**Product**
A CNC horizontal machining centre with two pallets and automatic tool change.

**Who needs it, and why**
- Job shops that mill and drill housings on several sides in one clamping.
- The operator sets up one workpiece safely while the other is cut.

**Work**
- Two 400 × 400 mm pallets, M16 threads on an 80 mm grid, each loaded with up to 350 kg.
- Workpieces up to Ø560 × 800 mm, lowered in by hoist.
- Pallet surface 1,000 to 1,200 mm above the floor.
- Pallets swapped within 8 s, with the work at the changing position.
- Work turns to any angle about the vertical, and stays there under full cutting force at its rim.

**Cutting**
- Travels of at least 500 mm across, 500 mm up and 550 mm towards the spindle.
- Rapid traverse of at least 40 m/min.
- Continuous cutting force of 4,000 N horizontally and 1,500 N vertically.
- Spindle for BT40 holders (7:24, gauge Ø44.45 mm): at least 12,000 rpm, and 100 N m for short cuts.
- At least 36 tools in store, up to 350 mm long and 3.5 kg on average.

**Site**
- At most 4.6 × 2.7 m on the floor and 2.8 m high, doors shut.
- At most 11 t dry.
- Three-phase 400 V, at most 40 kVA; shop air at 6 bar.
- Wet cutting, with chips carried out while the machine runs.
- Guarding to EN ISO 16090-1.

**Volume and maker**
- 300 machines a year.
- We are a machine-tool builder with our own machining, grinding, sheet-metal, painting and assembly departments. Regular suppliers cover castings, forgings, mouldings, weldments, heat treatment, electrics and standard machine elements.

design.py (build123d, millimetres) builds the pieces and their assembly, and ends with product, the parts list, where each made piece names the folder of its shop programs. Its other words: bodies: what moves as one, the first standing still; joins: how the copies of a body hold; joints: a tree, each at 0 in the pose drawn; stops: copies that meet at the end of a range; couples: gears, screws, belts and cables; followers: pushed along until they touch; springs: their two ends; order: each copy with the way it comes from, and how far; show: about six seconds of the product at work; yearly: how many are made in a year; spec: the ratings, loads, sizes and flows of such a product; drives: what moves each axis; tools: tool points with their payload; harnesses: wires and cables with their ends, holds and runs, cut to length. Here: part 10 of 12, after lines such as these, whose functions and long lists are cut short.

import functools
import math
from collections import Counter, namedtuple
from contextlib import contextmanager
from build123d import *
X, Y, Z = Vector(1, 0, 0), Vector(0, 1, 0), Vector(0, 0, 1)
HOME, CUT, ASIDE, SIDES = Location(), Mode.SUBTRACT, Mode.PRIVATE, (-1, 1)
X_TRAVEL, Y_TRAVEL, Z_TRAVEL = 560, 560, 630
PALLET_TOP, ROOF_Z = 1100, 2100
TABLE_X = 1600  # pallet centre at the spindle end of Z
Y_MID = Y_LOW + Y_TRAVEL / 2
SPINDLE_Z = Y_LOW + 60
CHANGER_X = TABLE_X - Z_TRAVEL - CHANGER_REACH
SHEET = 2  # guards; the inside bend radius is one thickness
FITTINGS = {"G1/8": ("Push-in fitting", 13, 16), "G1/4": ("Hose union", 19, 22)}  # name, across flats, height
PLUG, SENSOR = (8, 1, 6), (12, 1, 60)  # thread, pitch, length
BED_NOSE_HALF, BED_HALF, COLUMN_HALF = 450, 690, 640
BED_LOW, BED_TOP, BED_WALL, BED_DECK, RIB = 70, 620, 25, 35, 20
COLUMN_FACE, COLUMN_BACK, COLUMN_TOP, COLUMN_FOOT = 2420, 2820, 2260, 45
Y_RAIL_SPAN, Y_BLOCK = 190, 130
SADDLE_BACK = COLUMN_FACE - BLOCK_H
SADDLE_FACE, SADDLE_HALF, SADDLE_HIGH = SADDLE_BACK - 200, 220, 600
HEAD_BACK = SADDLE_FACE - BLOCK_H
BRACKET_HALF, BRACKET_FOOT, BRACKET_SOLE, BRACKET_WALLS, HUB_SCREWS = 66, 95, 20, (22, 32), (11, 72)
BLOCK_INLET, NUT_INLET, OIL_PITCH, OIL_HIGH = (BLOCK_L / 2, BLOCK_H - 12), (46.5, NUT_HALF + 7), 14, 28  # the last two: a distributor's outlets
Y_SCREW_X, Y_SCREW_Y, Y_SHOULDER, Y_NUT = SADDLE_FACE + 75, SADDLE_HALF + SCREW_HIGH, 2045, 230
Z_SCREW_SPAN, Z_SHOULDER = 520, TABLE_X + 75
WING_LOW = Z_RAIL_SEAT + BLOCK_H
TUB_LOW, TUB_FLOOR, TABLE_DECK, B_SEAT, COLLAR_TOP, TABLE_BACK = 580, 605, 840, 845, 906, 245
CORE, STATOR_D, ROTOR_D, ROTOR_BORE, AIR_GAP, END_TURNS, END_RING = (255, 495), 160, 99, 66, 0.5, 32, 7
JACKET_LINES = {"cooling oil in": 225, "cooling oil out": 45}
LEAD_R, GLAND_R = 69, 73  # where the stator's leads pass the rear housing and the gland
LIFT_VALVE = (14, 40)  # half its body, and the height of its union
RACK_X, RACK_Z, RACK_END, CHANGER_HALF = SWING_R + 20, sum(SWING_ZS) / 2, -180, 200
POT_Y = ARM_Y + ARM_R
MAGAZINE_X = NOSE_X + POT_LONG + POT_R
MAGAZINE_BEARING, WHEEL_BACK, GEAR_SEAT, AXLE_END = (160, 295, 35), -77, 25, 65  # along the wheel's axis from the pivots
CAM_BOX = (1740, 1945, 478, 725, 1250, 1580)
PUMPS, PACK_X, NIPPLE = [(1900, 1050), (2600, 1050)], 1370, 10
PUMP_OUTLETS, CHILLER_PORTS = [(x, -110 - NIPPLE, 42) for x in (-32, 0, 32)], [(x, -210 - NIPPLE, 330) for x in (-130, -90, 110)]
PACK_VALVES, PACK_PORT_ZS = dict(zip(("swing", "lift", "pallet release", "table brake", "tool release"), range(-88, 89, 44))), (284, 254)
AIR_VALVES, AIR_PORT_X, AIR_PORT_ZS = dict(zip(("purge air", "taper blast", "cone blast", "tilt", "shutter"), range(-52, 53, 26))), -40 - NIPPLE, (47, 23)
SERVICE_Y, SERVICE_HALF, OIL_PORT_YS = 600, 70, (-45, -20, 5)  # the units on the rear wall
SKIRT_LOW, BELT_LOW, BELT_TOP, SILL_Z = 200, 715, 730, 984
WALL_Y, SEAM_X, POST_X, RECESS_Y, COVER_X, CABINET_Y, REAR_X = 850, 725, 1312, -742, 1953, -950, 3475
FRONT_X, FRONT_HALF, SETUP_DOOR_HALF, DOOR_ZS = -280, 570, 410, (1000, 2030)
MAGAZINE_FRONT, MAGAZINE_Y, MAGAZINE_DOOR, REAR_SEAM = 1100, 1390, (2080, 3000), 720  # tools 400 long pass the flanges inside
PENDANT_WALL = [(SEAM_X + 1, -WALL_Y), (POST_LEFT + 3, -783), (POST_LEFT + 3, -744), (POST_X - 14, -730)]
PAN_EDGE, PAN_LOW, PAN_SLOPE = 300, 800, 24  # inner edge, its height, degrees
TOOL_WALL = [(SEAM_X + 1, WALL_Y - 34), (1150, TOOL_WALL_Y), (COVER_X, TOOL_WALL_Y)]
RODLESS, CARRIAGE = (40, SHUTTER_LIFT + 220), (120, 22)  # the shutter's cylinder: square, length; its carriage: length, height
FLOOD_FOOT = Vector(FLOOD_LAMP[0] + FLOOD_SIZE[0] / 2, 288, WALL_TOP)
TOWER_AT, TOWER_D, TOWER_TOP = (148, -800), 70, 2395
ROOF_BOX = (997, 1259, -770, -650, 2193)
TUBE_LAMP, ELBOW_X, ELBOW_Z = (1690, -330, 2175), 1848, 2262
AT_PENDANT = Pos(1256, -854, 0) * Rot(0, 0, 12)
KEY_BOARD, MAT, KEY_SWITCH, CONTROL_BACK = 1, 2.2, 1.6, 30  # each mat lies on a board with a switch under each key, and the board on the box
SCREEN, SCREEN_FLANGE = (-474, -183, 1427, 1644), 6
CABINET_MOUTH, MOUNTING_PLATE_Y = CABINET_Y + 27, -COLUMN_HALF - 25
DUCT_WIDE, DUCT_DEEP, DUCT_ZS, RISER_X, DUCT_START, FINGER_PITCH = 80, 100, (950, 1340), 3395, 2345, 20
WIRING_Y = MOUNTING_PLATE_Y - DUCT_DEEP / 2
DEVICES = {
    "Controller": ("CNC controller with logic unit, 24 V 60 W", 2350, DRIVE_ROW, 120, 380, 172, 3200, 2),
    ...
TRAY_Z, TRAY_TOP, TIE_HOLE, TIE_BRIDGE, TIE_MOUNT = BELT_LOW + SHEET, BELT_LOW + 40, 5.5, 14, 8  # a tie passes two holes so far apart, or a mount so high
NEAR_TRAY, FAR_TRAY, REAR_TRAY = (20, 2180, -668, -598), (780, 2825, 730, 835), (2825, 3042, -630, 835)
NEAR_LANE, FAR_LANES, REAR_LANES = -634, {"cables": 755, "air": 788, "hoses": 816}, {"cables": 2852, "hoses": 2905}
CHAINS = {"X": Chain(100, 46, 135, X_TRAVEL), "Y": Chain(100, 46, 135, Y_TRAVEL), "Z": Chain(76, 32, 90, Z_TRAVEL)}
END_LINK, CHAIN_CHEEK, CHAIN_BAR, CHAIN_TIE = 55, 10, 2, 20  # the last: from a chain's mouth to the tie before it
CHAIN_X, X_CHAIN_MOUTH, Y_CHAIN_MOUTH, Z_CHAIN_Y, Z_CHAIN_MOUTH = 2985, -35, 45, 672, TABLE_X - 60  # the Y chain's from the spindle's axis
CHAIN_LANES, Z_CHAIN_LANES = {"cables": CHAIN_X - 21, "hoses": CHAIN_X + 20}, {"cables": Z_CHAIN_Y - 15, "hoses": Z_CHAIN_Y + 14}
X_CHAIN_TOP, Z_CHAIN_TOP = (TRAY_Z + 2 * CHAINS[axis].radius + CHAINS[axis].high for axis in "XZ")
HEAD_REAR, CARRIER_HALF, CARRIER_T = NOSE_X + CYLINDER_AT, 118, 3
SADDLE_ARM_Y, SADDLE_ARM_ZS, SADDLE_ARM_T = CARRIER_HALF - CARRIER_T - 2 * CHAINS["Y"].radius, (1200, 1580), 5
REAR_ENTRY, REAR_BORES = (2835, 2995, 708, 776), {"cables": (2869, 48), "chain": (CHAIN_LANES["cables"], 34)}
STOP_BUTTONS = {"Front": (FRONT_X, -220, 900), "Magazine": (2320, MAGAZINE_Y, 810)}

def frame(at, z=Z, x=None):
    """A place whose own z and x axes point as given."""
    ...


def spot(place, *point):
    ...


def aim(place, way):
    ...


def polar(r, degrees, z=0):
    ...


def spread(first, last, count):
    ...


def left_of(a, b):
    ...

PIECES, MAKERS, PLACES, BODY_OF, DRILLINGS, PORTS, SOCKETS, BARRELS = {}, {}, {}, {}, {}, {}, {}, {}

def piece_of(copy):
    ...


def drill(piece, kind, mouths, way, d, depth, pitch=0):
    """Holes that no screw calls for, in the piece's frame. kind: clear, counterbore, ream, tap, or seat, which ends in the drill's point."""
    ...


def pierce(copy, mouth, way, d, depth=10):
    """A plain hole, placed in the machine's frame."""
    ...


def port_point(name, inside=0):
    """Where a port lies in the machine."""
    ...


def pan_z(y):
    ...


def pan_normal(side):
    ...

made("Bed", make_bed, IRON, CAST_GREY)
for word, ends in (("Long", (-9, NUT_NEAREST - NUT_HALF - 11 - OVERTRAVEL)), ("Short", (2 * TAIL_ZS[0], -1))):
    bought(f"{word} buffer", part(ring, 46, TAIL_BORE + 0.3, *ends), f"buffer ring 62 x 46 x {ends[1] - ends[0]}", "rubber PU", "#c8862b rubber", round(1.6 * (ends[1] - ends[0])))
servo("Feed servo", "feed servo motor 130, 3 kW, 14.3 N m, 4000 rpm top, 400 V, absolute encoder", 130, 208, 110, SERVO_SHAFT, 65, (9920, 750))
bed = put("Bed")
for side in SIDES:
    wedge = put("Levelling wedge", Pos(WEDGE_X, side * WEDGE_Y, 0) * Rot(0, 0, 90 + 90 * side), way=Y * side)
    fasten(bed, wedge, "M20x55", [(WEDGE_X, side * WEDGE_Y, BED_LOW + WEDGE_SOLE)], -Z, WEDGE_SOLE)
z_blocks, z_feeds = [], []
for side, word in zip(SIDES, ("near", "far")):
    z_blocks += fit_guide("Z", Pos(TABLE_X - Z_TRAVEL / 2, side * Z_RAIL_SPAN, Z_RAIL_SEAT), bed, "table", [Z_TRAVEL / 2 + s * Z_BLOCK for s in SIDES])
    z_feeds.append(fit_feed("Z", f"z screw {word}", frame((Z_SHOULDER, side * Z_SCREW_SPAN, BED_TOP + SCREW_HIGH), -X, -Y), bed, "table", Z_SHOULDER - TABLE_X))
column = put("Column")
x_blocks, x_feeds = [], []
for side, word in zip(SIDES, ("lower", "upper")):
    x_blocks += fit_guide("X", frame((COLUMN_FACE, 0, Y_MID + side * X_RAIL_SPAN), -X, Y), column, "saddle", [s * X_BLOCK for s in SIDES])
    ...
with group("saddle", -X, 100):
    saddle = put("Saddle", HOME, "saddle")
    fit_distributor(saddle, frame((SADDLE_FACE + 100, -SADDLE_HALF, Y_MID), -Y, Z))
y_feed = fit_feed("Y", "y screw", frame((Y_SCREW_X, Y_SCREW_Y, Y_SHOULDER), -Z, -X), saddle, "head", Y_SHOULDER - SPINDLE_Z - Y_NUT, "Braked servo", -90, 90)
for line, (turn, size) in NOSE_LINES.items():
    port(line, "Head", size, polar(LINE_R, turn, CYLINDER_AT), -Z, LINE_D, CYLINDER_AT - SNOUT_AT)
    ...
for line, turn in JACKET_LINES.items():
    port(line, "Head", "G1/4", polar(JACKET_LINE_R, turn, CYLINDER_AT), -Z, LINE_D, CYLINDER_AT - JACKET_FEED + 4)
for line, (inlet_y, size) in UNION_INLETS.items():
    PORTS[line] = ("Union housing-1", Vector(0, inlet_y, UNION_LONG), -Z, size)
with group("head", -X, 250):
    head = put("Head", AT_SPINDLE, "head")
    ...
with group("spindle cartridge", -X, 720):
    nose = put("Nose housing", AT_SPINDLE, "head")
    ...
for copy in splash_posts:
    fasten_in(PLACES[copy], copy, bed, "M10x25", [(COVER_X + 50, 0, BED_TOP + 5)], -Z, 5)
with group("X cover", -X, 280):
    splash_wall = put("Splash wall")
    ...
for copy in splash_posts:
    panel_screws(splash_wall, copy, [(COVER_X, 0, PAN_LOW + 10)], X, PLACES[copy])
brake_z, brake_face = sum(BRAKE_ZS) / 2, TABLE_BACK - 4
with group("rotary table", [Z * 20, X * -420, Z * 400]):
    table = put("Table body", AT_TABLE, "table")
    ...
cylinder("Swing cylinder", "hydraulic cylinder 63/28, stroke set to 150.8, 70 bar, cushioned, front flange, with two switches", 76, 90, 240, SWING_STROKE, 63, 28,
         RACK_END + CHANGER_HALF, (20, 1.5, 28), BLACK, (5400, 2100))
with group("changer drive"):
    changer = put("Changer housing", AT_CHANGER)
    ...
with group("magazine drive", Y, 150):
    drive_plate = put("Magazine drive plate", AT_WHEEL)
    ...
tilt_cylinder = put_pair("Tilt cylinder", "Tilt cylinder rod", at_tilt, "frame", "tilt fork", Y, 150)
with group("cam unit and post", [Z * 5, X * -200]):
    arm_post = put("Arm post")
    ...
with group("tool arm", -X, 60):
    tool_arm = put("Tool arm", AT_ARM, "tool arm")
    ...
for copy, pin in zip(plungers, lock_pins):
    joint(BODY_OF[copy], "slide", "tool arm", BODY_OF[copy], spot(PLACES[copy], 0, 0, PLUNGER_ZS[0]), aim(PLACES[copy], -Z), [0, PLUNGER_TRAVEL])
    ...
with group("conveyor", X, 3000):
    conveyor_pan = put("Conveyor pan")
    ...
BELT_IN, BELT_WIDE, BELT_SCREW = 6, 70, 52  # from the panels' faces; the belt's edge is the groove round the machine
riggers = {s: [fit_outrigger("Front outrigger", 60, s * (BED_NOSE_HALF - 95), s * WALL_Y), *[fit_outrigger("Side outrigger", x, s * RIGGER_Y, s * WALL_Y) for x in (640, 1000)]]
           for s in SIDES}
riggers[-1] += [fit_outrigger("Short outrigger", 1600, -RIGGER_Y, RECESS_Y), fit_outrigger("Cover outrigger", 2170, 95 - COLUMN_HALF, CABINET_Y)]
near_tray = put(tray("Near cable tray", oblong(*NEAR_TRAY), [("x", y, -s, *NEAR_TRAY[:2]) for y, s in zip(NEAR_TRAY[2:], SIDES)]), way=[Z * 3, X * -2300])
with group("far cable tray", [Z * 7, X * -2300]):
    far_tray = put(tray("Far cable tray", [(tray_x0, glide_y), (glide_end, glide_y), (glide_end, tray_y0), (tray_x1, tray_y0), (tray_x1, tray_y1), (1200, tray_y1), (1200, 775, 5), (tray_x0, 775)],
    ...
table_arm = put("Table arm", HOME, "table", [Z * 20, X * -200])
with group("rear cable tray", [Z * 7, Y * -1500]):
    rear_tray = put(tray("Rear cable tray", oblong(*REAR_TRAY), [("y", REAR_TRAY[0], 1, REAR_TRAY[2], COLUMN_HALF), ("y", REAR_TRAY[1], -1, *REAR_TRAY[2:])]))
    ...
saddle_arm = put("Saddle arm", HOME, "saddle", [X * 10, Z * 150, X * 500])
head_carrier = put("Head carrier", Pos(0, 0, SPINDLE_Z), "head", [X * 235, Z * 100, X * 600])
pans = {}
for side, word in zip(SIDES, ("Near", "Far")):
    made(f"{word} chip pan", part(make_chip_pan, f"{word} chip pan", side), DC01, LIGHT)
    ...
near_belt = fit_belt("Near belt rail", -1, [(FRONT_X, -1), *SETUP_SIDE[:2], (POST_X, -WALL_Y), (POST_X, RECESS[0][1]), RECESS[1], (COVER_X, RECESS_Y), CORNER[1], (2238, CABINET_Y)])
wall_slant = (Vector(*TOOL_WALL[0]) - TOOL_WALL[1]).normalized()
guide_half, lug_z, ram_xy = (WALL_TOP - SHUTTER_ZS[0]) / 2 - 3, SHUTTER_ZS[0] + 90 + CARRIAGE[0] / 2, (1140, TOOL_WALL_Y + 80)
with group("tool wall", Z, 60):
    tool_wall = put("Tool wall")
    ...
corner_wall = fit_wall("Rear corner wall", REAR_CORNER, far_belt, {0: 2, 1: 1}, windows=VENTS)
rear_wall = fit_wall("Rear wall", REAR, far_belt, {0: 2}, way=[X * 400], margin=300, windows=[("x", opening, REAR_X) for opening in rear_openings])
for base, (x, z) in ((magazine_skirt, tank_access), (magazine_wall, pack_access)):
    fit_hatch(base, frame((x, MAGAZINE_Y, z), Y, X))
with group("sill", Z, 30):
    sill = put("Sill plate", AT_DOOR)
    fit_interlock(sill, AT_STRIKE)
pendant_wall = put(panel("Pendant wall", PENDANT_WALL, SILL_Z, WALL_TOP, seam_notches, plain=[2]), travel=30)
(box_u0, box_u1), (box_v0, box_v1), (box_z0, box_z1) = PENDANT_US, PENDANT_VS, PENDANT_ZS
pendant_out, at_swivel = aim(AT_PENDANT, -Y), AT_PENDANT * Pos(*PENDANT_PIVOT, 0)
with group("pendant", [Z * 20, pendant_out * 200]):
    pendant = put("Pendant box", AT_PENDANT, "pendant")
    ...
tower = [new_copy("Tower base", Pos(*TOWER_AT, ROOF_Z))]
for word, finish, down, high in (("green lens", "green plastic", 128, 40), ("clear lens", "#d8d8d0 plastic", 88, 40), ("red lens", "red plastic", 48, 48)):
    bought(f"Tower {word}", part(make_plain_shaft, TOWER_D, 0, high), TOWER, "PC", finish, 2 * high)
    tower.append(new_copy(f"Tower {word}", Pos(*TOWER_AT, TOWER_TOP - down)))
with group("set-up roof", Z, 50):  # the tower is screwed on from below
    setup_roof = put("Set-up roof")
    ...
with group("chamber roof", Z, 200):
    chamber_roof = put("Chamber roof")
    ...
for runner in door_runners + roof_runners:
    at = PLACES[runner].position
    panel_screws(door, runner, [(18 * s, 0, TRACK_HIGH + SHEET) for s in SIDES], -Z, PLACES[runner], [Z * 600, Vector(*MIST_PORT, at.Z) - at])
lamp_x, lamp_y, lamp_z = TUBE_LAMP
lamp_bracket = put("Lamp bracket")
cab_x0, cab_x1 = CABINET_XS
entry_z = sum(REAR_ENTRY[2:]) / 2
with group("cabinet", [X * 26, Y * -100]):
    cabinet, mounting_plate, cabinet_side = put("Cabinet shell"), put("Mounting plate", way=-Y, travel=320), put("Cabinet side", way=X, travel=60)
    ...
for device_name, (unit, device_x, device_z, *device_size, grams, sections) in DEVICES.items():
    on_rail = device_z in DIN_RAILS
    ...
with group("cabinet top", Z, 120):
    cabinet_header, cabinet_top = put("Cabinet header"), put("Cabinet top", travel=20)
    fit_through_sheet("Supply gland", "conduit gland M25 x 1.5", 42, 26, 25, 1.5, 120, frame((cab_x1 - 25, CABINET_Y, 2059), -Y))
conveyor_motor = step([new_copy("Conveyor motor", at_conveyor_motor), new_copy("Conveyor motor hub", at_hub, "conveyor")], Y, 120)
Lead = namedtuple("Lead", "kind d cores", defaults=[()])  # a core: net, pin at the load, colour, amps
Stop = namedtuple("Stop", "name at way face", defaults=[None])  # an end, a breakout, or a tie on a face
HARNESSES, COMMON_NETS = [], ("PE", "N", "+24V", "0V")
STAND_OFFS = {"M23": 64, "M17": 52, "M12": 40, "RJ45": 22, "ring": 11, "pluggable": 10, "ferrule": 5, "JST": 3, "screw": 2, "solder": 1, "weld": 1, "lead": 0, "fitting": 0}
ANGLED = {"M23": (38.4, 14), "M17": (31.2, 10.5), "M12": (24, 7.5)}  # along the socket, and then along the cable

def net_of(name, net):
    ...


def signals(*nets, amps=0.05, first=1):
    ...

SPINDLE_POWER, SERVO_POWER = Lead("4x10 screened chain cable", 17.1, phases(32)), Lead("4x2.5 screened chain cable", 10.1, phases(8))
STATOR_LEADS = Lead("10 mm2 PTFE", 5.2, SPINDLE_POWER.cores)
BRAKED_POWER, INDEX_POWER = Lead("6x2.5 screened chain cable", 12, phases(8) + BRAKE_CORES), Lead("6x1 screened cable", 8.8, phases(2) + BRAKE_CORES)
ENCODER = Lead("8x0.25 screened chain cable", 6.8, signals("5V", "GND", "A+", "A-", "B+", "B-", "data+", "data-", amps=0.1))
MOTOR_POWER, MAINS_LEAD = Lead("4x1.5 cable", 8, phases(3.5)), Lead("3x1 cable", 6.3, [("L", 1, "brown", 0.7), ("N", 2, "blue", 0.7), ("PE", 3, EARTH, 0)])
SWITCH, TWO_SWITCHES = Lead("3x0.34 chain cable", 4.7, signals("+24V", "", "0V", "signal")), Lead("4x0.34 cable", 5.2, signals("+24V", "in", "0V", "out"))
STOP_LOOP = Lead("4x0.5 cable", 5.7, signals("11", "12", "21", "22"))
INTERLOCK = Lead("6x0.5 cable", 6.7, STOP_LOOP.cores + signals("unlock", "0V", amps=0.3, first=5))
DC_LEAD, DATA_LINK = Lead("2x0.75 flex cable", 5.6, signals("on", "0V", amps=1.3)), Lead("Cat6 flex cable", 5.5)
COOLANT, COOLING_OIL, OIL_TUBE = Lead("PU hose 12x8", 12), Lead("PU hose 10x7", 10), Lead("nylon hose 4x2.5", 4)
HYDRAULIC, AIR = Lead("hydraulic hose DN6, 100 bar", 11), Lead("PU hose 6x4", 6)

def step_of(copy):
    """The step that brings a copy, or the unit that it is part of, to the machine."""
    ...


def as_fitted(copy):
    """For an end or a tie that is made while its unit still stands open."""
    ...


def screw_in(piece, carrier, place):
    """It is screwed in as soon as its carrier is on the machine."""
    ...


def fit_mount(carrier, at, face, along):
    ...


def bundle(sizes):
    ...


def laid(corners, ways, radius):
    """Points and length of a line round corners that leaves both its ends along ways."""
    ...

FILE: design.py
class Loom:
    """A harness. Its runs join ends, ties and breakouts into a tree, through which each cable finds its way."""

    def __init__(self, name, **more):
        self.entry = {"name": name, "ends": {}, "holds": {}, "runs": [], "wires": [], "cables": [], **more}
        self.runs, self.lines, self.riser, self.way_out = [], [], [], None

    def __enter__(self):
        return self

    def add(self, kind, word, entry):
        name = f"{word.lower()} {sum(known.rpartition(' ')[0] == word.lower() for known in self.entry[kind]) + 1}"
        self.entry[kind][name] = entry
        return name

    def end(self, copy, by, at, out, place=None, **more):
        """at and out are in the frame of copy, or of place; an angled plug's exit is in the machine's."""
        place = place or PLACES[copy]
        at, out, family = spot(place, *at), aim(place, out), by.split()[0]
        name = self.add("ends", piece_of(copy), {"on": copy, "by": by, "at": at, "out": out, **as_fitted(copy), **more})
        if "exit" in more:
            return Stop(name, at + out * ANGLED[family][0] + more["exit"] * ANGLED[family][1], more["exit"])
        return Stop(name, at + out * STAND_OFFS[family], out)

    def port(self, name):
        """A made piece's port gets its fitting; a bought unit comes with one."""
        copy, mouth, way, size = PORTS[name]
        fitting, _, high = FITTINGS[size]
        out = aim(PLACES[copy], -way)
        place = frame(port_point(name), out, X if abs(out.Z) > 0.5 else Z)
        return self.end(copy if "bought" in PIECES[piece_of(copy)] else screw_in(fitting, copy, place), "fitting", Z * high, Z, place)

    def bare_end(self, by, at, way, body="frame"):
        """Where a jacket ends ("strip") or a line goes on outside the machine ("open")."""
        return Stop(self.add("ends", by, {"by": by, "at": at, "along" if by == "strip" else "out": way, "body": body}), at, way)

    def tie(self, carrier, at, face, along, holes=SIDES, **more):
        """A tie through two holes in a sheet, or through one and round the edge. at lies on the sheet's face."""
        for side in holes:
            pierce(carrier, Vector(at) + along.cross(face) * side * TIE_BRIDGE / 2, -face, TIE_HOLE)
        return Stop(self.add("holds", "tie", {"tie": carrier, "along": along, **as_fitted(carrier), **more}), Vector(at), along, face)

    def on_mount(self, mount, side=0):
        place = PLACES[mount]
        return self.tie(mount, spot(place, 0, 11 * side, TIE_MOUNT), aim(place, Z), aim(place, X), ())

    def clip(self, carrier, at, face, along, **more):
        """A bonded clip, for light lines on guards and castings."""
        return Stop(self.add("holds", "clip", {"by": "glue", "on": carrier, "along": along, **as_fitted(carrier), **more}), Vector(at), along, face)

    def fork(self, at, along):
        return Stop(self.add("holds", "breakout", {"along": along}), Vector(at), along)

    def run(self, *via, **more):
        """Stops and corners in turn. Gives the last stop."""
        stops = [k for k, entry in enumerate(via) if isinstance(entry, Stop)]
        self.runs += [(via[a], [Vector(corner) for corner in via[a + 1:b]], via[b], more) for a, b in zip(stops, stops[1:])]
        return via[-1]

    def cable(self, line, source, load, name=""):
        cores = [[net_of(name, net), str(k), str(pin), colour, amps] for k, (net, pin, colour, amps) in enumerate(line.cores, 1)]
        self.entry["cables"].append({"kind": line.kind, "d": line.d, "from": source.name, "to": load.name, **({"cores": cores} if cores else {})})
        self.lines.append((line.d, source, load))

    def wires(self, line, source, load, name=""):
        for k, (net, pin, colour, amps) in enumerate(line.cores, 1):
            self.entry["wires"].append([net_of(name, net), f"{source.name}.{k}", f"{load.name}.{pin}", f"{line.kind} {colour}", amps])
            self.lines.append((line.d, source, load))

    def way(self, start, goal, came=None):
        """The names of the stops from start to goal."""
        onward = [b.name if a.name == start else a.name for a, _, b, _ in self.runs if start in (a.name, b.name)]
        ways = (self.way(name, goal, start) for name in onward if name != came)
        return [goal] if start == goal else next(([start, *rest] for rest in ways if rest), [])

    def __exit__(self, *_):
        """Stands each tie off its face by its bundle, and cuts the runs to length."""
        ways = [(d, self.way(source.name, load.name)) for d, source, load in self.lines]

        def through(*stops):
            return sorted(d for d, names in ways if all(stop.name in names for stop in stops))

        def middle(stop):
            return stop.at + stop.face * (bundle(through(stop)) / 2 + 0.3) if stop.face else stop.at

        def leaves(stop, toward):
            return stop.way if "out" in self.entry["ends"].get(stop.name, ()) or "board" in stop.name or stop.way.dot(toward - stop.at) > 0 else -stop.way

        for a, corners, b, more in self.runs:
            corners = [middle(a), *corners, middle(b)]
            for stop in (a, b):
                if stop.name in self.entry["holds"]:
                    self.entry["holds"][stop.name]["at"] = middle(stop)
            sizes, more = through(a, b), dict(more)
            if "chain" in more:
                straight = 2 * (END_LINK + CHAIN_TIE) + CHAINS[more["chain"]].travel / 2
                points, length, more = [], straight + math.pi / 2 * (corners[1] - corners[0]).cross(a.way).length, {"chain": True}
            else:
                points, length = laid(corners, (leaves(a, corners[1]), leaves(b, corners[-2])), sizes[-1] * (6 if "dressed" in more else 10))
                if len(sizes) > 3 and "in" not in more:
                    more.setdefault("cover", "ties")
            self.entry["runs"].append({"via": [a.name, math.ceil(length + 0.2) + more.pop("slack", 0), *points, b.name], **more})
        HARNESSES.append(self.entry)

    # ---- In the cabinet

    def terminal(self, device, side, line):
        """A free row of terminals on a device's top (side 1) or underside, in line with a slot of the duct and with a lane in it."""
        _, x0, _, wide, high, *_ = DEVICES[device]
        slots = [x - x0 for x in range(DUCT_START + FINGER_PITCH // 2, RISER_X, FINGER_PITCH) if x0 + 3 < x < x0 + wide - 3][::-1]
        x = [*slots[1::2], *slots[::2]][TAKEN[device, side]]
        TAKEN.update([(device, side), "lanes"])
        more = {"pitch": 14 if max(core[3] for core in line.cores) > 20 else 5} if line.cores else {"keyed": "labelled"}
        return self.end(f"{device}-1", "ferrule" if line.cores else "RJ45", (x, WIRING_Y - MOUNTING_PLATE_Y + 8 * (TAKEN["lanes"] % 5 - 2), high * (side > 0)), Z * side, row=Y, **more)

    def along_duct(self, k, start, goal, d):
        """A run, d thick, by the lower (0) or the upper duct. Fingers are broken out where a thick one passes."""
        deep = 16 if d > 9 else 8 * (TAKEN["lanes"] // 5 % 4)
        entry, outlet = (Vector(stop.at.X, min(stop.at.Y, WIRING_Y + 31), DUCT_ZS[k] + deep * stop.way.Z) for stop in (start, goal))
        for stop in (start, goal):
            if d > 6 and stop.way.Z and stop.at.X < RISER_X - DUCT_WIDE / 2:
                duct_gaps[piece_of(ducts[k])].append((-stop.way.Z, *[stop.at.X - DUCT_START + s * FINGER_PITCH * (1 + (d > 12)) for s in SIDES]))
        inside = abs(min(entry.X, RISER_X - DUCT_WIDE / 2) - max(min(outlet.X, RISER_X - DUCT_WIDE / 2), DUCT_START))
        if inside > 200:
            self.run(start, entry, outlet + X * 110 * goal.way.X, goal, dressed=True, **{"in": ducts[k]})
        else:
            self.run(start, *[entry, outlet][:1 if goal.way.X else 2 * (start.way.Z == goal.way.Z or abs(entry.X - outlet.X) > 7 * d)], goal)

    def through_ducts(self, start, goal, d):
        """From a terminal by its nearest duct to another terminal or to a breakout. What takes the riser is tied into one bundle there."""
        first, last = (min((0, 1), key=lambda k: abs(DUCT_ZS[k] - stop.at.Z)) for stop in (start, goal))
        if first != last and not self.riser:
            row, lane = divmod(TAKEN["riser"], 3)
            TAKEN.update(["riser"])
            self.riser = [self.fork((RISER_X + 18 - 22 * row, WIRING_Y + 31 * (lane - 1), z - 130 * s), Z * s) for z, s in zip(DUCT_ZS, SIDES)]
            self.run(*self.riser, cover="ties", dressed=True, **{"in": ducts[2]})
            self.along_duct(last, self.riser[last], goal, 30 if goal is self.way_out else d)
        self.along_duct(first, start, goal if first == last else self.riser[first], d)

    def feed(self, name, line, device, *via):
        """A cable from a device to this harness's way out of the cabinet, and from the stop where it leaves the bundle to its load."""
        source = self.terminal(device, 1 if device == STRIP else -1, line)
        self.through_ducts(source, self.way_out, line.d)
        self.cable(line, source, self.run(*via), name)

    def feed_servo(self, name, amplifier, case, toward, *via, power=SERVO_POWER, size="M23"):
        for line, socket in zip((power, ENCODER), SOCKETS[piece_of(case)]):
            self.feed(name, line, amplifier, *via, self.end(case, f"{size} {max(6, len(line.cores))}", socket, Y, exit=toward))

    def feed_interlock(self, name, copy, *via):
        self.feed(name, INTERLOCK, STRIP, *via, self.end(copy, "screw", (0, 15, 0), -Z, pitch=1, after=copy))

    # ---- On the machine

    def on_barrel(self, copy, out, share, by="fitting"):
        """A port or the switches' lead on a cylinder's side, between its front (share 0) and its rear."""
        square, long = BARRELS[piece_of(copy)]
        return self.end(copy, by, spot(PLACES[copy], 0, 0, -30 - share * (long - 45)) + out * square / 2, out, HOME)

    def hose(self, line, source, load):
        """source leads from the hose's first end to the bundle, load from the bundle to its other end."""
        self.run(*source)
        self.cable(line, source[0], self.run(*load))

    def oil_valve(self, name, k=0):
        return self.end("Hydraulic power pack-1", "fitting", (PACK_VALVES[name], -180 - NIPPLE, PACK_PORT_ZS[k]), -Y)

    def air_valve(self, name, k=0):
        return self.end("Air unit-1", "fitting", (AIR_PORT_X, AIR_VALVES[name], AIR_PORT_ZS[k]), -X)

    def way_oil(self, k):
        outlet = self.end("Lubricator-1", "fitting", (AIR_PORT_X, OIL_PORT_YS[k], 35), -X)
        return outlet, outlet.at - X * 40

    def down_rear_wall(self, y):
        return [self.clip(rear_wall, (REAR_X - SHEET, y, z), -X, Z) for z in (1280, 1060)]

    def along_tray(self, tray_copy, lane, *places):
        """Ties in a row on a tray's floor, with the runs between them, by their places."""
        across_machine = tray_copy == rear_tray
        ties = {at: self.tie(tray_copy, (lane, at, TRAY_Z) if across_machine else (at, lane, TRAY_Z), Z, Y if across_machine else -X) for at in places}
        self.run(*ties.values())
        return ties

    def column_chains(self, lane):
        """Through the X and the Y chain. Gives the ties on the rear tray, the saddle arm and the head carrier."""
        x, y = CHAIN_LANES[lane], X_CHAIN_MOUTH - CHAIN_TIE
        on_tray, on_arm = self.tie(rear_tray, (x, y, TRAY_Z), Z, Y), self.tie(saddle_arm, (x, SADDLE_ARM_Y, SADDLE_ARM_ZS[0]), -Y, Z)
        under_arm = self.run(on_tray, self.tie(saddle_arm, (x, y, X_CHAIN_TOP), -Z, Y), chain="X")
        at_top = self.run(under_arm, (x, SADDLE_ARM_Y - 30, X_CHAIN_TOP - 18), on_arm, self.tie(saddle_arm, (x, SADDLE_ARM_Y, Y_MID + Y_CHAIN_MOUTH - CHAIN_TIE), -Y, Z))
        return on_tray, on_arm, self.run(at_top, self.tie(head_carrier, (x, CARRIER_HALF - CARRIER_T, SPINDLE_Z + Y_CHAIN_MOUTH - CHAIN_TIE), -Y, Z), chain="Y")

    def table_chain(self, lane, side):
        """Through the Z chain, over the table's wing and under the chip pan's lip. Gives the ties on the far tray and on the table's back."""
        y, x, on_wing, on_back = Z_CHAIN_LANES[lane], Z_CHAIN_MOUTH + CHAIN_TIE, *[self.on_mount(mount, side) for mount in table_mounts]
        on_tray = self.tie(far_tray, (x - Z_TRAVEL / 2, y, TRAY_Z), Z, -X)
        under_arm = self.run(on_tray, self.tie(table_arm, (x, y, Z_CHAIN_TOP), -Z, -X), chain="Z")
        self.run(under_arm, (x + 90 - 10 * side, y, Z_CHAIN_TOP - 15), (x + 90, Z_SCREW_SPAN + 10, 825), (x + 90 + 10 * side, on_wing.at.Y, WING_LOW + 80), on_wing)
        return on_tray, self.run(on_wing, (TABLE_X + 265, on_wing.at.Y, WING_LOW + 75), (TABLE_X + 275, PAN_EDGE - 10, on_back.at.Z - 8), on_back)


TAKEN, RACK, STRIP = Counter(), "Input and output rack", "Terminal strip"
CARRIER_FLOOR, PLATE_FACE = SPINDLE_Z - CARRIER_HALF + CARRIER_T, POT_Y + AXLE_END + 15
long_rigger, magazine_rigger, _, rear_rigger = (copy for copy, _ in riggers[1][3:])
drill("Table body", "counterbore", [(TABLE_BACK, 185, 732)], -X, 42, TABLE_BACK - brake_face)
table_mounts = [fit_mount(table, (TABLE_X + 140, 375, WING_LOW + 60), Z, X), fit_mount(table, (TABLE_X + brake_face, 185, 732), X, Y)]
axle_mounts = [fit_mount(column, (COLUMN_FACE, y, z), -X, Z) for y, z in ((600, 1120), (570, 1300))]


def sensor_plug(loom, copy, toward, pins=4):
    return loom.end(copy, f"M12 {pins}", (0, 0, -SENSOR[2]), -Z, exit=toward, keyed="labelled")


# ---- To saddle and head

with Loom("Column cables") as loom:
    lane_x = CHAIN_LANES["cables"]
    loom.way_out = loom.fork((lane_x, WIRING_Y - 30, 845), Z)
    on_tray, on_arm, on_carrier = loom.column_chains("cables")
    loom.run(loom.way_out, (lane_x, WIRING_Y - 30, entry_z), loom.tie(rear_tray, (lane_x, -420, TRAY_Z), Z, Y), on_tray)
    behind_head = loom.run(on_carrier, (lane_x, 100, CARRIER_FLOOR + 14), loom.tie(head_carrier, (2790, 55, CARRIER_FLOOR), Z, X))
    on_near, on_middle, on_far = (loom.run(behind_head, loom.tie(head_carrier, (2560, y, CARRIER_FLOOR), Z, X)) for y in (-70, 0, 70))
    in_gland, on_winding = loom.bare_end("strip", spot(PLACES["Motor gland-1"], 0, 0, 16), X, "head"), loom.end(winding, "weld", (0, -LEAD_R, CORE[1] + END_TURNS), Z, after=winding)
    loom.feed("spindle", SPINDLE_POWER, "Spindle amplifier", on_middle, in_gland)
    loom.wires(STATOR_LEADS, in_gland, loom.run(in_gland, on_winding), "spindle")
    loom.feed("spindle", ENCODER, "Spindle amplifier", on_far, sensor_plug(loom, "Speed sensor-1", X, 8))
    for k, word in enumerate(("tool released", "tool clamped", "spindle empty"), 1):
        loom.feed(word, SWITCH, RACK, on_far if k == 1 else on_near, sensor_plug(loom, f"Proximity switch-{k}", X))
    on_saddle = [loom.on_mount(fit_mount(saddle, (SADDLE_BACK, y, z), X, along)) for y, z, along in ((-190, 1740, Z), (-50, 1905, Y), (190, 1905, Y))]
    at_y_drive = loom.run(on_arm, (lane_x, SADDLE_ARM_Y - 20, 1385), (2760, SADDLE_ARM_Y + 23, 1385), loom.tie(saddle_arm, (2625, SADDLE_ARM_Y + SADDLE_ARM_T, 1385), Y, X),
                          (2402, SADDLE_ARM_Y + 15, 1385), loom.tie(saddle_arm, (2402, SADDLE_ARM_Y + SADDLE_ARM_T, 1530), Y, Z), on_saddle[0], (SADDLE_BACK + 18, -190, 1905), *on_saddle[1:],
                          (SADDLE_BACK + 10, 300, 1905), (2280, 390, 1950), loom.on_mount(fit_mount("Drive bracket-5", (2285, Y_SCREW_Y + BRACKET_HALF, 2095), Y, Z)))
    loom.feed_servo("Y", "Y and B amplifier", y_feed[1][0], Y, at_y_drive, (2300, 400, 2230), power=BRAKED_POWER)

with Loom("Head hoses") as loom:
    lane_x, lane_y = REAR_LANES["hoses"], FAR_LANES["hoses"]
    far, rear = loom.along_tray(far_tray, lane_y, 1680, 1940, 2200, 2470, 2750), loom.along_tray(rear_tray, lane_x, 660, 330, 50, -190)
    on_tray, on_arm, on_carrier = loom.column_chains("hoses")
    loom.run(far[2750], (lane_x, lane_y, TRAY_Z + 10), rear[660])
    loom.run(rear[-190], (lane_x - 15, -360, 780), (CHAIN_LANES["hoses"] + 10, -360, 780), on_tray)
    (on_wall, lower), under_valves = loom.down_rear_wall(505), loom.fork((3370, 545, 900), Z)
    loom.run(on_wall, lower, under_valves, (3370, 570, 730), *[loom.tie(rear_rigger, (x, 570, BELT_LOW), Z, X) for x in (3290, 3140)], (3040, 555, 790), (lane_x + 10, 520, 770), rear[330])
    behind_head = loom.run(on_carrier, (CHAIN_LANES["hoses"], 95, CARRIER_FLOOR + 25), (2960, -30, CARRIER_FLOOR + 20), loom.tie(head_carrier, (2850, -30, CARRIER_FLOOR), Z, X, after=head_carrier))
    sources = {"tool release": (HYDRAULIC, loom.oil_valve("tool release"), (1458, lane_y - 5, 775), far[1680]),
               "spindle coolant": (COOLANT, loom.end("Spindle pump-1", "fitting", PUMP_OUTLETS[1], -Y), (2600, 875, 538), (2600, 875, 800), (2680, lane_y, 775), far[2750])}
    for k, (word, side) in enumerate(zip(("near", "far"), SIDES)):
        outlet_x = PUMPS[0][0] + PUMP_OUTLETS[1 + k][0]
        sources[f"{word} coolant"] = (COOLANT, loom.end("Flood pump-1", "fitting", PUMP_OUTLETS[1 + k], -Y), (outlet_x, 875, 538), (outlet_x, 875, 790), (2060, lane_y, 775), far[2200])
        sources[list(JACKET_LINES)[k]] = (COOLING_OIL, loom.end("Spindle chiller-1", "fitting", CHILLER_PORTS[k], -Y), rear[660])
    for line, valve, k in (("purge air", "purge air", 0), ("release return", "purge air", 1), ("taper blast", "taper blast", 1)):  # the purge valve's outlets are live together
        outlet = loom.air_valve(valve, k)
        sources[line] = (AIR, outlet, outlet.at - X * (55 - 10 * k), under_valves)
    on_floor = loom.run(behind_head, loom.tie(head_carrier, (2730, -20, CARRIER_FLOOR), Z, X, after=head_carrier))
    on_near, on_far = (loom.run(behind_head, loom.tie(head_carrier, (2540, s * (CARRIER_HALF - CARRIER_T), SPINDLE_Z - 35), Y * -s, X, after=head_carrier)) for s in SIDES)
    to_ports = {"tool release": [on_floor], "spindle coolant": [on_floor],
                "release return": [on_far, (2480, 95, SPINDLE_Z), (2440, 40, SPINDLE_Z + 130), (2381, 0, SPINDLE_Z + 130)]}
    for line, (kind, *source) in sources.items():
        inlet = loom.port(line)
        loom.hose(kind, source, (*to_ports.get(line, [on_far if inlet.at.Y > 0 else on_near]), inlet))
    loom.hose(OIL_TUBE, (*loom.way_oil(0), on_wall),
              (on_arm, (CHAIN_LANES["hoses"], SADDLE_ARM_Y - 35, 1310), (2930, SADDLE_ARM_Y - 35, 1310), (2850, SADDLE_ARM_Y + 10, 1310),
               loom.tie(saddle_arm, (2625, SADDLE_ARM_Y + SADDLE_ARM_T, 1310), Y, X), (2400, SADDLE_ARM_Y + 8, 1310), loom.tie(saddle_arm, (2400, SADDLE_ARM_Y + SADDLE_ARM_T, 1230), Y, Z),
               (2400, SADDLE_ARM_Y + 8, 1150), (2380, -SADDLE_HALF - 15, 1150), (2330, -SADDLE_HALF - 4, 1200), loom.clip(saddle, (2330, -SADDLE_HALF, 1350), -Y, Z),
               (2320, -SADDLE_HALF - 55, Y_MID), (2260, -SADDLE_HALF - 55, Y_MID), loom.end("Oil distributor-1", "fitting", (0, 0, OIL_HIGH), Z)))
    loom.hose(OIL_TUBE, (*loom.way_oil(1), on_wall),
              (on_near, (2470, -100, SPINDLE_Z), (2370, -45, SPINDLE_Z + 120), loom.clip(head, (HEAD_REAR - 20, -40, SPINDLE_Z + 115), Z, X),
               (2170, -40, SPINDLE_Z + 122), (2135, -90, SPINDLE_Z + 195),
               loom.clip(head, (HEAD_BACK - 20, -90, SPINDLE_Z + 190), Z, X), (2030, -90, SPINDLE_Z + 192), (2008, -170, SPINDLE_Z + 70), (2008, -Y_RAIL_SPAN, SPINDLE_Z),
               loom.end("Oil distributor-2", "fitting", (0, 0, OIL_HIGH), Z)))

# ---- Along the far side: table, magazine and the units on the tank


def through_axle(loom, start, x, side, *onward):
    """From the far tray up the column's face and through the magazine's axle."""
    return loom.run(start, (x, start.at.Y, TRAY_Z + 15), (x, COLUMN_HALF + 35, 930), *[loom.on_mount(mount, side) for mount in axle_mounts], (MAGAZINE_X + 8 * side, 560, Y_MID), *onward)


with Loom("Far cables") as loom:
    lane_x, lane_y, bore_x = REAR_LANES["cables"], FAR_LANES["cables"], REAR_BORES["cables"][0]
    loom.way_out = loom.fork((bore_x, WIRING_Y - 15, 835), Z)
    rear, far = loom.along_tray(rear_tray, lane_x, -420, -120, 160, 430, 640), loom.along_tray(far_tray, lane_y, 2720, 2500, 2330, 2130, 1850, 1560, 1400, 1170, 940)
    loom.run(loom.way_out, (bore_x, WIRING_Y - 15, entry_z), rear[-420])
    loom.run(rear[640], (lane_x, lane_y, TRAY_Z + 20), far[2720])
    loom.feed_servo("X lower", "X amplifier", x_feeds[0][1][0], Y, far[2500], (2288, lane_y, 765))
    loom.feed_servo("Z far", "Z amplifier", z_feeds[1][1][0], Y, far[2130], (2020, lane_y, 745))
    on_tray, on_table = loom.table_chain("cables", 1)
    loom.run(far[1560], on_tray)
    for line, socket in zip((SERVO_POWER, ENCODER), table_sockets):
        loom.feed("B", line, "Y and B amplifier", on_table, loom.end(socket, f"M23 {max(6, len(line.cores))}", (0, 0, 18), Z, exit=Y))
    at_wheel = through_axle(loom, far[2500], 2410, 1, loom.fork((MAGAZINE_X + 8, PLATE_FACE + 5, Y_MID), Y))
    loom.feed_servo("magazine", "Changer amplifier", index_motor[0], -X, at_wheel, power=INDEX_POWER, size="M17")
    loom.feed("magazine home", SWITCH, RACK, at_wheel, (MAGAZINE_X + 8, PLATE_FACE + 55, Y_MID), sensor_plug(loom, "Proximity switch-4", X))
    loom.feed("tilt", TWO_SWITCHES, RACK, at_wheel, (MAGAZINE_X, PLATE_FACE + 50, Y_MID), (2260, PLATE_FACE + 5, Y_MID - 45), loom.clip(drive_plate, (2100, PLATE_FACE, Y_MID - 45), Y, X),
              loom.on_barrel(tilt_cylinder[0], X, 0.5, "lead"))
    wall_back = left_of(*TOOL_WALL[:2])
    behind_wall = [loom.clip(tool_wall, Vector(*TOOL_WALL[1], 1070) + wall_slant * run + wall_back * SHEET, wall_back, wall_slant) for run in (330, 150)]
    loom.feed("shutter", TWO_SWITCHES, RACK, far[940], (850, lane_y, TRAY_Z + 5), (845, lane_y - 20, 1070), *behind_wall, (*ram_xy, 1050), loom.end(shutter_cylinder[0], "lead", (0, 0, -RODLESS[1]), -Z))
    loom.feed("tool arm", MOTOR_POWER, "Motor starters", far[1850], (1715, lane_y, TRAY_Z + 15), loom.clip(arm_post, (CAM_BOX[0] - 10, 710, 900), -X, Z),
              loom.clip(arm_post, (CAM_BOX[0] - 10, 700, 1200), -X, Z), loom.clip(cam_unit, (CAM_BOX[0], 670, 1530), -X, Z), (CAM_BOX[0] - 8, 660, 1620),
              loom.end(cam_unit, "lead", (CAM_BOX[0] + 15, CAM_BOX[3] - 90, CAM_BOX[5] + 150), -Z))
    on_rigger = [loom.tie(magazine_rigger, (2227, y, BELT_LOW), Z, Y) for y in (980, MAGAZINE_Y - 130)]
    loom.run(far[2330], (2227, lane_y, 750), (2227, FAR_TRAY[3], 790), *on_rigger)
    for pump_name, side in zip(("Flood pump", "Spindle pump"), (1, -1)):
        loom.feed(pump_name.lower(), MOTOR_POWER, "Motor starters", on_rigger[0], (2227, 1140, 730), loom.end(f"{pump_name}-1", "lead", (40 * side, 90, 220), X * side))
    loom.feed_interlock("magazine door", "Door interlock-3", on_rigger[1], (2220, MAGAZINE_Y - 45, 760))
    loom.feed("magazine stop", STOP_LOOP, STRIP, on_rigger[1], (2232, MAGAZINE_Y - 80, 745), Vector(STOP_BUTTONS["Magazine"]) - Y * 95,
              loom.end("Stop button-2", "ferrule", (0, 0, -CONTROL_BACK), -Z, row=X, pitch=5))
    at_pack = loom.run(far[1850], (1627, lane_y, 750), (1627, FAR_TRAY[3], 790), loom.tie(long_rigger, (1627, 980, BELT_LOW), Z, Y))
    loom.feed("power pack", MOTOR_POWER, "Motor starters", at_pack, (1627, 1140, 730), (1600, 1140, 920), loom.end("Hydraulic power pack-1", "lead", (125, 90, 425), X))
    loom.feed("oil", Lead("8x0.5 cable", 7.6, signals(*PACK_VALVES, "0V", "+24V", "clamp pressure", amps=1.2)), RACK, at_pack, (1627, 1070, 725), (1500, 1070, 760),
              loom.end("Hydraulic power pack-1", "M12 8", (110, -135, 265), X, exit=Y))
    on_rigger = [loom.tie(rear_rigger, (x, 570, BELT_LOW), Z, X) for x in (3170, 3330)]
    loom.run(rear[430], (lane_x, 570, 760), (REAR_TRAY[1], 570, 785), *on_rigger)
    loom.feed("chiller", MOTOR_POWER, "Motor starters", on_rigger[0], (3300, 570, 730), loom.end("Spindle chiller-1", "lead", CHILLER_PORTS[2], -Y))
    loom.feed("conveyor", MOTOR_POWER, "Motor starters", on_rigger[1], (3390, 570, 725), loom.clip(rear_wall, (REAR_X - SHEET, 470, 860), -X, Vector(0, -0.6, 0.8)),
              loom.clip(rear_wall, (REAR_X - SHEET, 365, 1000), -X, Vector(0, -0.6, 0.8)), (3420, 245, 1040), (3607, 255, 1040), loom.end(conveyor_motor[0], "lead", (-73, 66, 140), -Z))
    upper, lower = loom.down_rear_wall(705)
    on_wall = loom.run(on_rigger[1], (3385, 575, 735), (3455, 695, 770), loom.clip(rear_wall, (REAR_X - SHEET, 705, 880), -X, Z))
    loom.feed("air", Lead("8x0.5 cable", 7.6, signals(*AIR_VALVES, "0V", "+24V", "pallet seated", amps=0.2)), RACK, on_wall, loom.end("Air unit-1", "M12 8", (-28, SERVICE_HALF, 35), Y, exit=-Z))
    loom.feed("lubricator", Lead("4x0.5 cable", 5.7, signals("+24V", "level", "0V", "run", amps=1)), RACK, on_wall, lower, upper,
              loom.end("Lubricator-1", "M12 4", (-28, SERVICE_HALF, 35), Y, exit=-Z))

with Loom("Table and magazine hoses") as loom:
    lane_y = FAR_LANES["air"]
    far = loom.along_tray(far_tray, lane_y, 2780, 2470, 2290, 2020, 1750, 1480, 1270)
    under_valves = loom.fork((3370, 630, 900), Z)
    loom.run(under_valves, (3370, 630, 790), (3020, 610, 790), (2950, 610, 740), loom.tie(rear_tray, (2950, 700, TRAY_Z), Z, Y), (2950, lane_y, TRAY_Z + 15), far[2780])
    on_tray, on_table = loom.table_chain("hoses", -1)
    loom.run(far[1480], on_tray)

    def air_from(valve, k=0):
        end = loom.air_valve(valve, k)
        return end, end.at - X * (55 - 10 * k), under_valves

    under_table = ((TABLE_X + TABLE_BACK + 12, 30, 715), (TABLE_X + TABLE_BACK, 0, TUB_LOW - 25))
    for line, valve, way in (*[(line, loom.oil_valve("pallet release", k), under_table) for k, line in enumerate(("pallet release", "pallet clamp"))],
                             ("table brake", loom.oil_valve("table brake"), [(1925, 110, 718), (1925, 0, brake_z)])):
        loom.hose(HYDRAULIC, (valve, (valve.at.X, Z_CHAIN_LANES["hoses"], 745), on_tray), (on_table, *way, loom.port(line)))
    loom.hose(AIR, air_from("cone blast"), (on_table, *under_table, loom.port("cone blast")))
    loom.hose(OIL_TUBE, (*loom.way_oil(2), loom.clip(rear_wall, (REAR_X - SHEET, 630, 1300), -X, Z), (3350, 630, 1190), under_valves),
              (on_table, loom.clip(table, (TABLE_X + TABLE_BACK - 0.5, -180, 718), X, Y), (1840, -365, 730), (1830, -365, 780), loom.clip(table, (TABLE_X + 140, -365, WING_LOW + 60), Z, X),
               (1660, -385, 808), (TABLE_X, -365, 812), loom.end("Oil distributor-3", "fitting", (0, 0, OIL_HIGH), Z)))
    on_plate = through_axle(loom, far[2470], 2385, -1, (MAGAZINE_X - 8, PLATE_FACE + 85, Y_MID), (2260, PLATE_FACE + 8, Y_MID + 55),
                            loom.clip(drive_plate, (2100, PLATE_FACE, Y_MID + 55), Y, X))
    under_shutter = loom.run(far[1270], (1200, lane_y, TRAY_Z + 10), (1140, lane_y - 10, 1135), loom.fork((ram_xy[0], 680, 1135), Y))
    for k in (0, 1):
        tilt_port, shutter_port = loom.on_barrel(tilt_cylinder[0], Z, k), loom.on_barrel(shutter_cylinder[0], Y, 0.97 + 0.03 * k)
        loom.hose(AIR, air_from("tilt", k), (on_plate, tilt_port.at + Z * 40, tilt_port))
        loom.hose(AIR, air_from("shutter", k), (under_shutter, shutter_port))

with Loom("Changer hoses") as loom:
    far = loom.along_tray(far_tray, 745, 1130, 820)
    on_bed = loom.run(far[820], loom.tie(riggers[1][1][0], (667, 745, BELT_LOW), Z, X), (420, 745, 732), (420, 600, 640), loom.on_mount(fit_mount(bed, (420, 400, BED_TOP), Z, Y)))
    at_housing = loom.run(on_bed, (435, 220, BED_TOP + 42), loom.clip(changer, (445, 110, BED_TOP + 25), Z, Y), (435, -35, BED_TOP + 42),
                          loom.on_mount(fit_mount(changer, (CHANGER_X - 52, -135, BED_TOP + 25), Z, polar(1, -55))))
    to_lift, to_lower = loom.end(lift_valve, "fitting", (LIFT_VALVE[0] + FITTINGS["G1/4"][2], 0, LIFT_VALVE[1]), X), loom.port("pallet lower")
    for k, lift_way in enumerate((((400, 190, 640), to_lift.at - X * 120, to_lift), ((420, 215, 640), to_lower.at + Y * 100, to_lower))):
        swing_port = loom.on_barrel(swing_cylinder[0], -X, k)
        for word, load in (("lift", (on_bed, *lift_way)), ("swing", (at_housing, (CHANGER_X - 52, swing_port.at.Y, RACK_Z - 15), swing_port))):
            valve = loom.oil_valve(word, k)
            loom.hose(HYDRAULIC, (valve, (valve.at.X, 745, valve.at.Z - 10), far[1130]), load)

with Loom("Shower feed") as loom:
    outlet = loom.end("Flood pump-1", "fitting", PUMP_OUTLETS[0], -Y)
    loom.hose(COOLANT, [outlet], (outlet, outlet.at - Y * 55, (outlet.at.X, 875, 800), (1975, 720, 770), *[loom.tie(splash_wall, (COVER_X + SHEET, 710, z), X, Z, [-1]) for z in spread(900, 1960, 6)],
                                  (2010, 708, 2090), (2000, 660, 2170), *[loom.tie(chamber_roof, (COVER_X + 14, y, ROOF_Z), Z, Y, [-1]) for y in (480, 180, -120)], (2010, -250, ROOF_Z + 25),
                                  (2020, lamp_y - 18, lamp_z - 17),
                                  loom.end("Shower valve-1", "fitting", (ELBOW_X + 58, lamp_y - 18, lamp_z - 17), X)))

with Loom("Shop air") as loom:
    inlet = loom.end("Air unit-1", "fitting", (35, SERVICE_HALF + NIPPLE, 35), Y)
    on_wall = loom.run(inlet, inlet.at + Y * 90, loom.tie(corner_wall, (REAR_X, inlet.at.Y + 90, 900), X, Z))
    loom.cable(COOLANT, inlet, loom.run(on_wall, loom.bare_end("open", on_wall.at + (6.3, 0, -100), Z)))

# ---- Along the near side: pendant, doors, pallet changer and roof

with Loom("Near cables") as loom:
    loom.way_out = loom.fork((cab_x0, WIRING_Y, DUCT_ZS[0]), X)
    near = loom.along_tray(near_tray, NEAR_LANE, 1990, 1700, 1420, 1220, 880, 560, 330, 130)
    loom.run(loom.way_out, near[1990])
    loom.feed_servo("Z near", "Z amplifier", z_feeds[0][1][0], -Y, loom.way_out)
    up_cabinet = loom.run(loom.way_out, (cab_x0 - 100, WIRING_Y, DUCT_ZS[0]), *[loom.clip(cabinet, (cab_x0, -690, z), -X, Z) for z in spread(1180, 1900, 4)])
    on_column = loom.run(up_cabinet, (cab_x0 - 50, -690, ROOF_Z + 70), loom.clip(cabinet_top, (2440, -690, ROOF_Z), Z, X), (2560, -690, ROOF_Z + 18), (2560, -620, COLUMN_TOP + 18),
                         *[loom.clip(column, (2560, y, COLUMN_TOP), Z, Y) for y in spread(-450, 300, 4)])
    loom.feed_servo("X upper", "X amplifier", x_feeds[1][1][0], X, on_column, (2560, 540, COLUMN_TOP + 18))
    on_roof = loom.run(up_cabinet, (cab_x0 - 25, -690, ROOF_Z + 40), loom.tie(chamber_roof, (2100, -765, ROOF_Z), Z, X), (COVER_X + 14, -765, ROOF_Z + 8),
                       *[loom.tie(chamber_roof, (COVER_X + 14, y, ROOF_Z), Z, Y, holes) for y, holes in ((-620, SIDES), (-420, [-1]))])
    loom.feed("shower", DC_LEAD, RACK, on_roof, (COVER_X + 5, lamp_y - 18, ROOF_Z + 8), (ELBOW_X + 45, lamp_y - 18, ROOF_Z + 8),
              loom.end("Shower valve-1", "lead", (ELBOW_X + 45, lamp_y - 18, lamp_z - 33), -Z))
    loom.feed("tube lamp", DC_LEAD, RACK, on_roof, (COVER_X + 20, lamp_y + 40, ROOF_Z + 25), loom.clip(lamp_bracket, (1860, lamp_y + 3, lamp_z - 12), Y, X),
              loom.end("Tube lamp-1", "lead", (lamp_x + 35, lamp_y + 28, lamp_z), X, HOME))
    lamp_entry, box_entry = FLOOD_FOOT + Y * 6, Vector(1100, -752, ROOF_Z)
    for copy, mouth, hole_d in ((chamber_roof, lamp_entry + Z * SHEET, 10), (chamber_roof, box_entry, 10), (sill, (box_entry.X, box_entry.Y, SILL_Z), 10)):
        pierce(copy, mouth, -Z, hole_d)
    loom.feed("flood lamp", MAINS_LEAD, "Circuit breakers", on_roof, *[loom.clip(chamber_roof, (COVER_X - 10, y, ROOF_Z), Z, Y) for y in (-120, 220)], (COVER_X - 10, 360, ROOF_Z + 4),
              loom.clip(chamber_roof, (1680, 360, ROOF_Z), Z, X), (lamp_entry.X, 360, ROOF_Z + 8), lamp_entry + Z * 45, loom.end("Flood lamp-1", "screw", lamp_entry, Z, pitch=2))
    TOWER_LEAD = Lead("4x0.5 cable", 5.7, signals("red", "clear", "green", "0V", amps=0.1))
    wall_in = left_of(*PENDANT_WALL[:2])
    on_wall = Vector(*PENDANT_WALL[0]) + wall_in * SHEET + wall_in.cross(Z) * 380
    up_wall = [loom.clip(pendant_wall, on_wall + Z * z, wall_in, Z) for z in spread(1100, 1970, 5)]
    loom.run(near[1220], (1100, NEAR_LANE, 740), (1100, -700, 790), (box_entry.X, box_entry.Y, 820), (box_entry.X, box_entry.Y, 1030), up_wall[0], cover="sleeve")
    loom.feed("tower", TOWER_LEAD, RACK, *up_wall, loom.end("Roof box-1", "screw", box_entry, -Z, pitch=2, after="Roof box-1"))
    loom.feed_interlock("operator door", "Door interlock-4", near[1990], (1929, NEAR_LANE, 740))
    on_bed = loom.run(near[560], (420, NEAR_LANE, 740), (420, NEAR_TRAY[3] + 10, 790), (420, -480, BED_TOP + 8), loom.clip(bed, (420, -400, BED_TOP), Z, Y))
    loom.feed("swing", TWO_SWITCHES, RACK, on_bed, loom.on_barrel(swing_cylinder[0], -X, 0.4, "lead"))
    at_changer = loom.run(on_bed, loom.clip(bed, (440, -280, BED_TOP), Z, Y))
    for k, word in enumerate(("pallet down", "pallet up"), 1):
        plug = sensor_plug(loom, f"Ram switch-{k}", -X)
        loom.feed(word, SWITCH, RACK, at_changer, plug.at - X * 70, plug)
    at_front = loom.run(near[130], (-100, NEAR_LANE, 738), loom.clip(near_belt, (-165, -600, BELT_TOP), Z, polar(1, 135), after=near_belt), (FRONT_X + BELT_SCREW, -540, 738),
                        loom.clip(near_belt, (FRONT_X + BELT_SCREW, -440, BELT_TOP), Z, Y))
    pan_entry = Vector(FRONT_X + 20, -345, pan_z(345))
    pierce(pans[-1], pan_entry, -pan_normal(-1), 20)
    on_apron = loom.run(at_front, (pan_entry.X + 10, pan_entry.Y, 742), pan_entry, loom.clip("Front apron-1", (FRONT_X + SHEET, pan_entry.Y, 885), X, Z, after="Front apron-1"), cover="sleeve")
    under_doors = loom.run(on_apron, (FRONT_X + 10, pan_entry.Y, 940), *[loom.clip("Front apron-1", (FRONT_X + SHEET, y, 940), X, Y) for y in (-270, -140)])
    loom.feed("front stop", STOP_LOOP, STRIP, on_apron, (-265, -345, 945), (-185, -300, 935), (-185, -220, 900), loom.end("Stop button-1", "ferrule", (0, 0, -CONTROL_BACK), -Z, row=Y, pitch=5))
    for k, word in enumerate(("left set-up door", "right set-up door"), 1):
        loom.feed_interlock(word, f"Door interlock-{k}", under_doors, spot(PLACES[f"Door interlock-{k}"], 0, 15, 940 - DOOR_ZS[0]))
    in_pendant = loom.run(near[1420], (1290, NEAR_LANE, 745), (1270, -700, 790), spot(at_swivel, 0, 0, 800), spot(at_swivel, 0, 0, 1150),
                          *[loom.clip(pendant, spot(AT_PENDANT, -15, box_v0 + SHEET, z), -pendant_out, Z, after=strip) for z in (1260, 1380)])
    for word, line, device, by, socket_z in (("pendant", DC_LEAD, STRIP, "pluggable 5.08 2", 1500), ("pendant", DATA_LINK, "Controller", "RJ45", 1550)):
        loom.feed(word, line, device, in_pendant, spot(AT_PENDANT, -15, 25, socket_z), loom.end(screen, by, (SCREEN[1], 30, socket_z), X, row=Z, after=strip))
    stop_at = spot(PLACES["Stop button-3"], 0, 0, -CONTROL_BACK)
    loom.feed("pendant stop", STOP_LOOP, STRIP, in_pendant, spot(AT_PENDANT, -15, 20, 1450), spot(AT_PENDANT, -100, 20, 1450),
              loom.clip(pendant, spot(AT_PENDANT, -100, box_v0 + SHEET, 1320), -pendant_out, Z, after=strip), spot(AT_PENDANT, -100, 15, 1232),
              loom.clip(pendant, spot(AT_PENDANT, -300, box_v0 + SHEET, 1232), -pendant_out, aim(AT_PENDANT, X), after=strip), spot(AT_PENDANT, -410, 60, 1200), stop_at - pendant_out * 33,
              loom.end("Stop button-3", "ferrule", (0, 0, -CONTROL_BACK), -Z, row=Z, pitch=5, after=strip))

with Loom("Tower cable") as loom:
    outlet = loom.end("Roof box-1", "lead", (ROOF_BOX[0] + 3, -740, ROOF_Z + 15), -X)
    loom.run(outlet, *[loom.clip(roof, (x, -740, ROOF_Z), Z, X) for roof, x in ((chamber_roof, 880), (setup_roof, 590), (setup_roof, 300))], (TOWER_AT[0], -725, ROOF_Z + 12),
             inlet := loom.end(tower[0], "lead", (0, 40, 14), Y))
    loom.cable(TOWER_LEAD, outlet, inlet, "tower")

# ---- Oil from each distributor to its blocks and nuts


def oil_points(loom, distributor, side, trunk, points):
    """Tubes from one side of a distributor along a trunk. points: (block or nut, where its tube leaves the trunk, corners on the way to its nearer inlet)."""
    loom.run(*trunk)
    for k, (copy, branch, *corners) in enumerate(points, 1):
        x, z = BLOCK_INLET if "block" in copy else NUT_INLET
        s = min(SIDES, key=lambda s: (spot(PLACES[copy], s * x, 0, z) - Vector(corners[-1])).length)
        outlet = loom.end(distributor, "fitting", (side * k * OIL_PITCH, 0, OIL_HIGH), Z)
        loom.hose(OIL_TUBE, (outlet, outlet.at + outlet.way * 36, trunk[0]), (branch, *corners, loom.end(copy, "fitting", (s * x, 0, z), X * s, after=step_of(copy)["put"][0])))
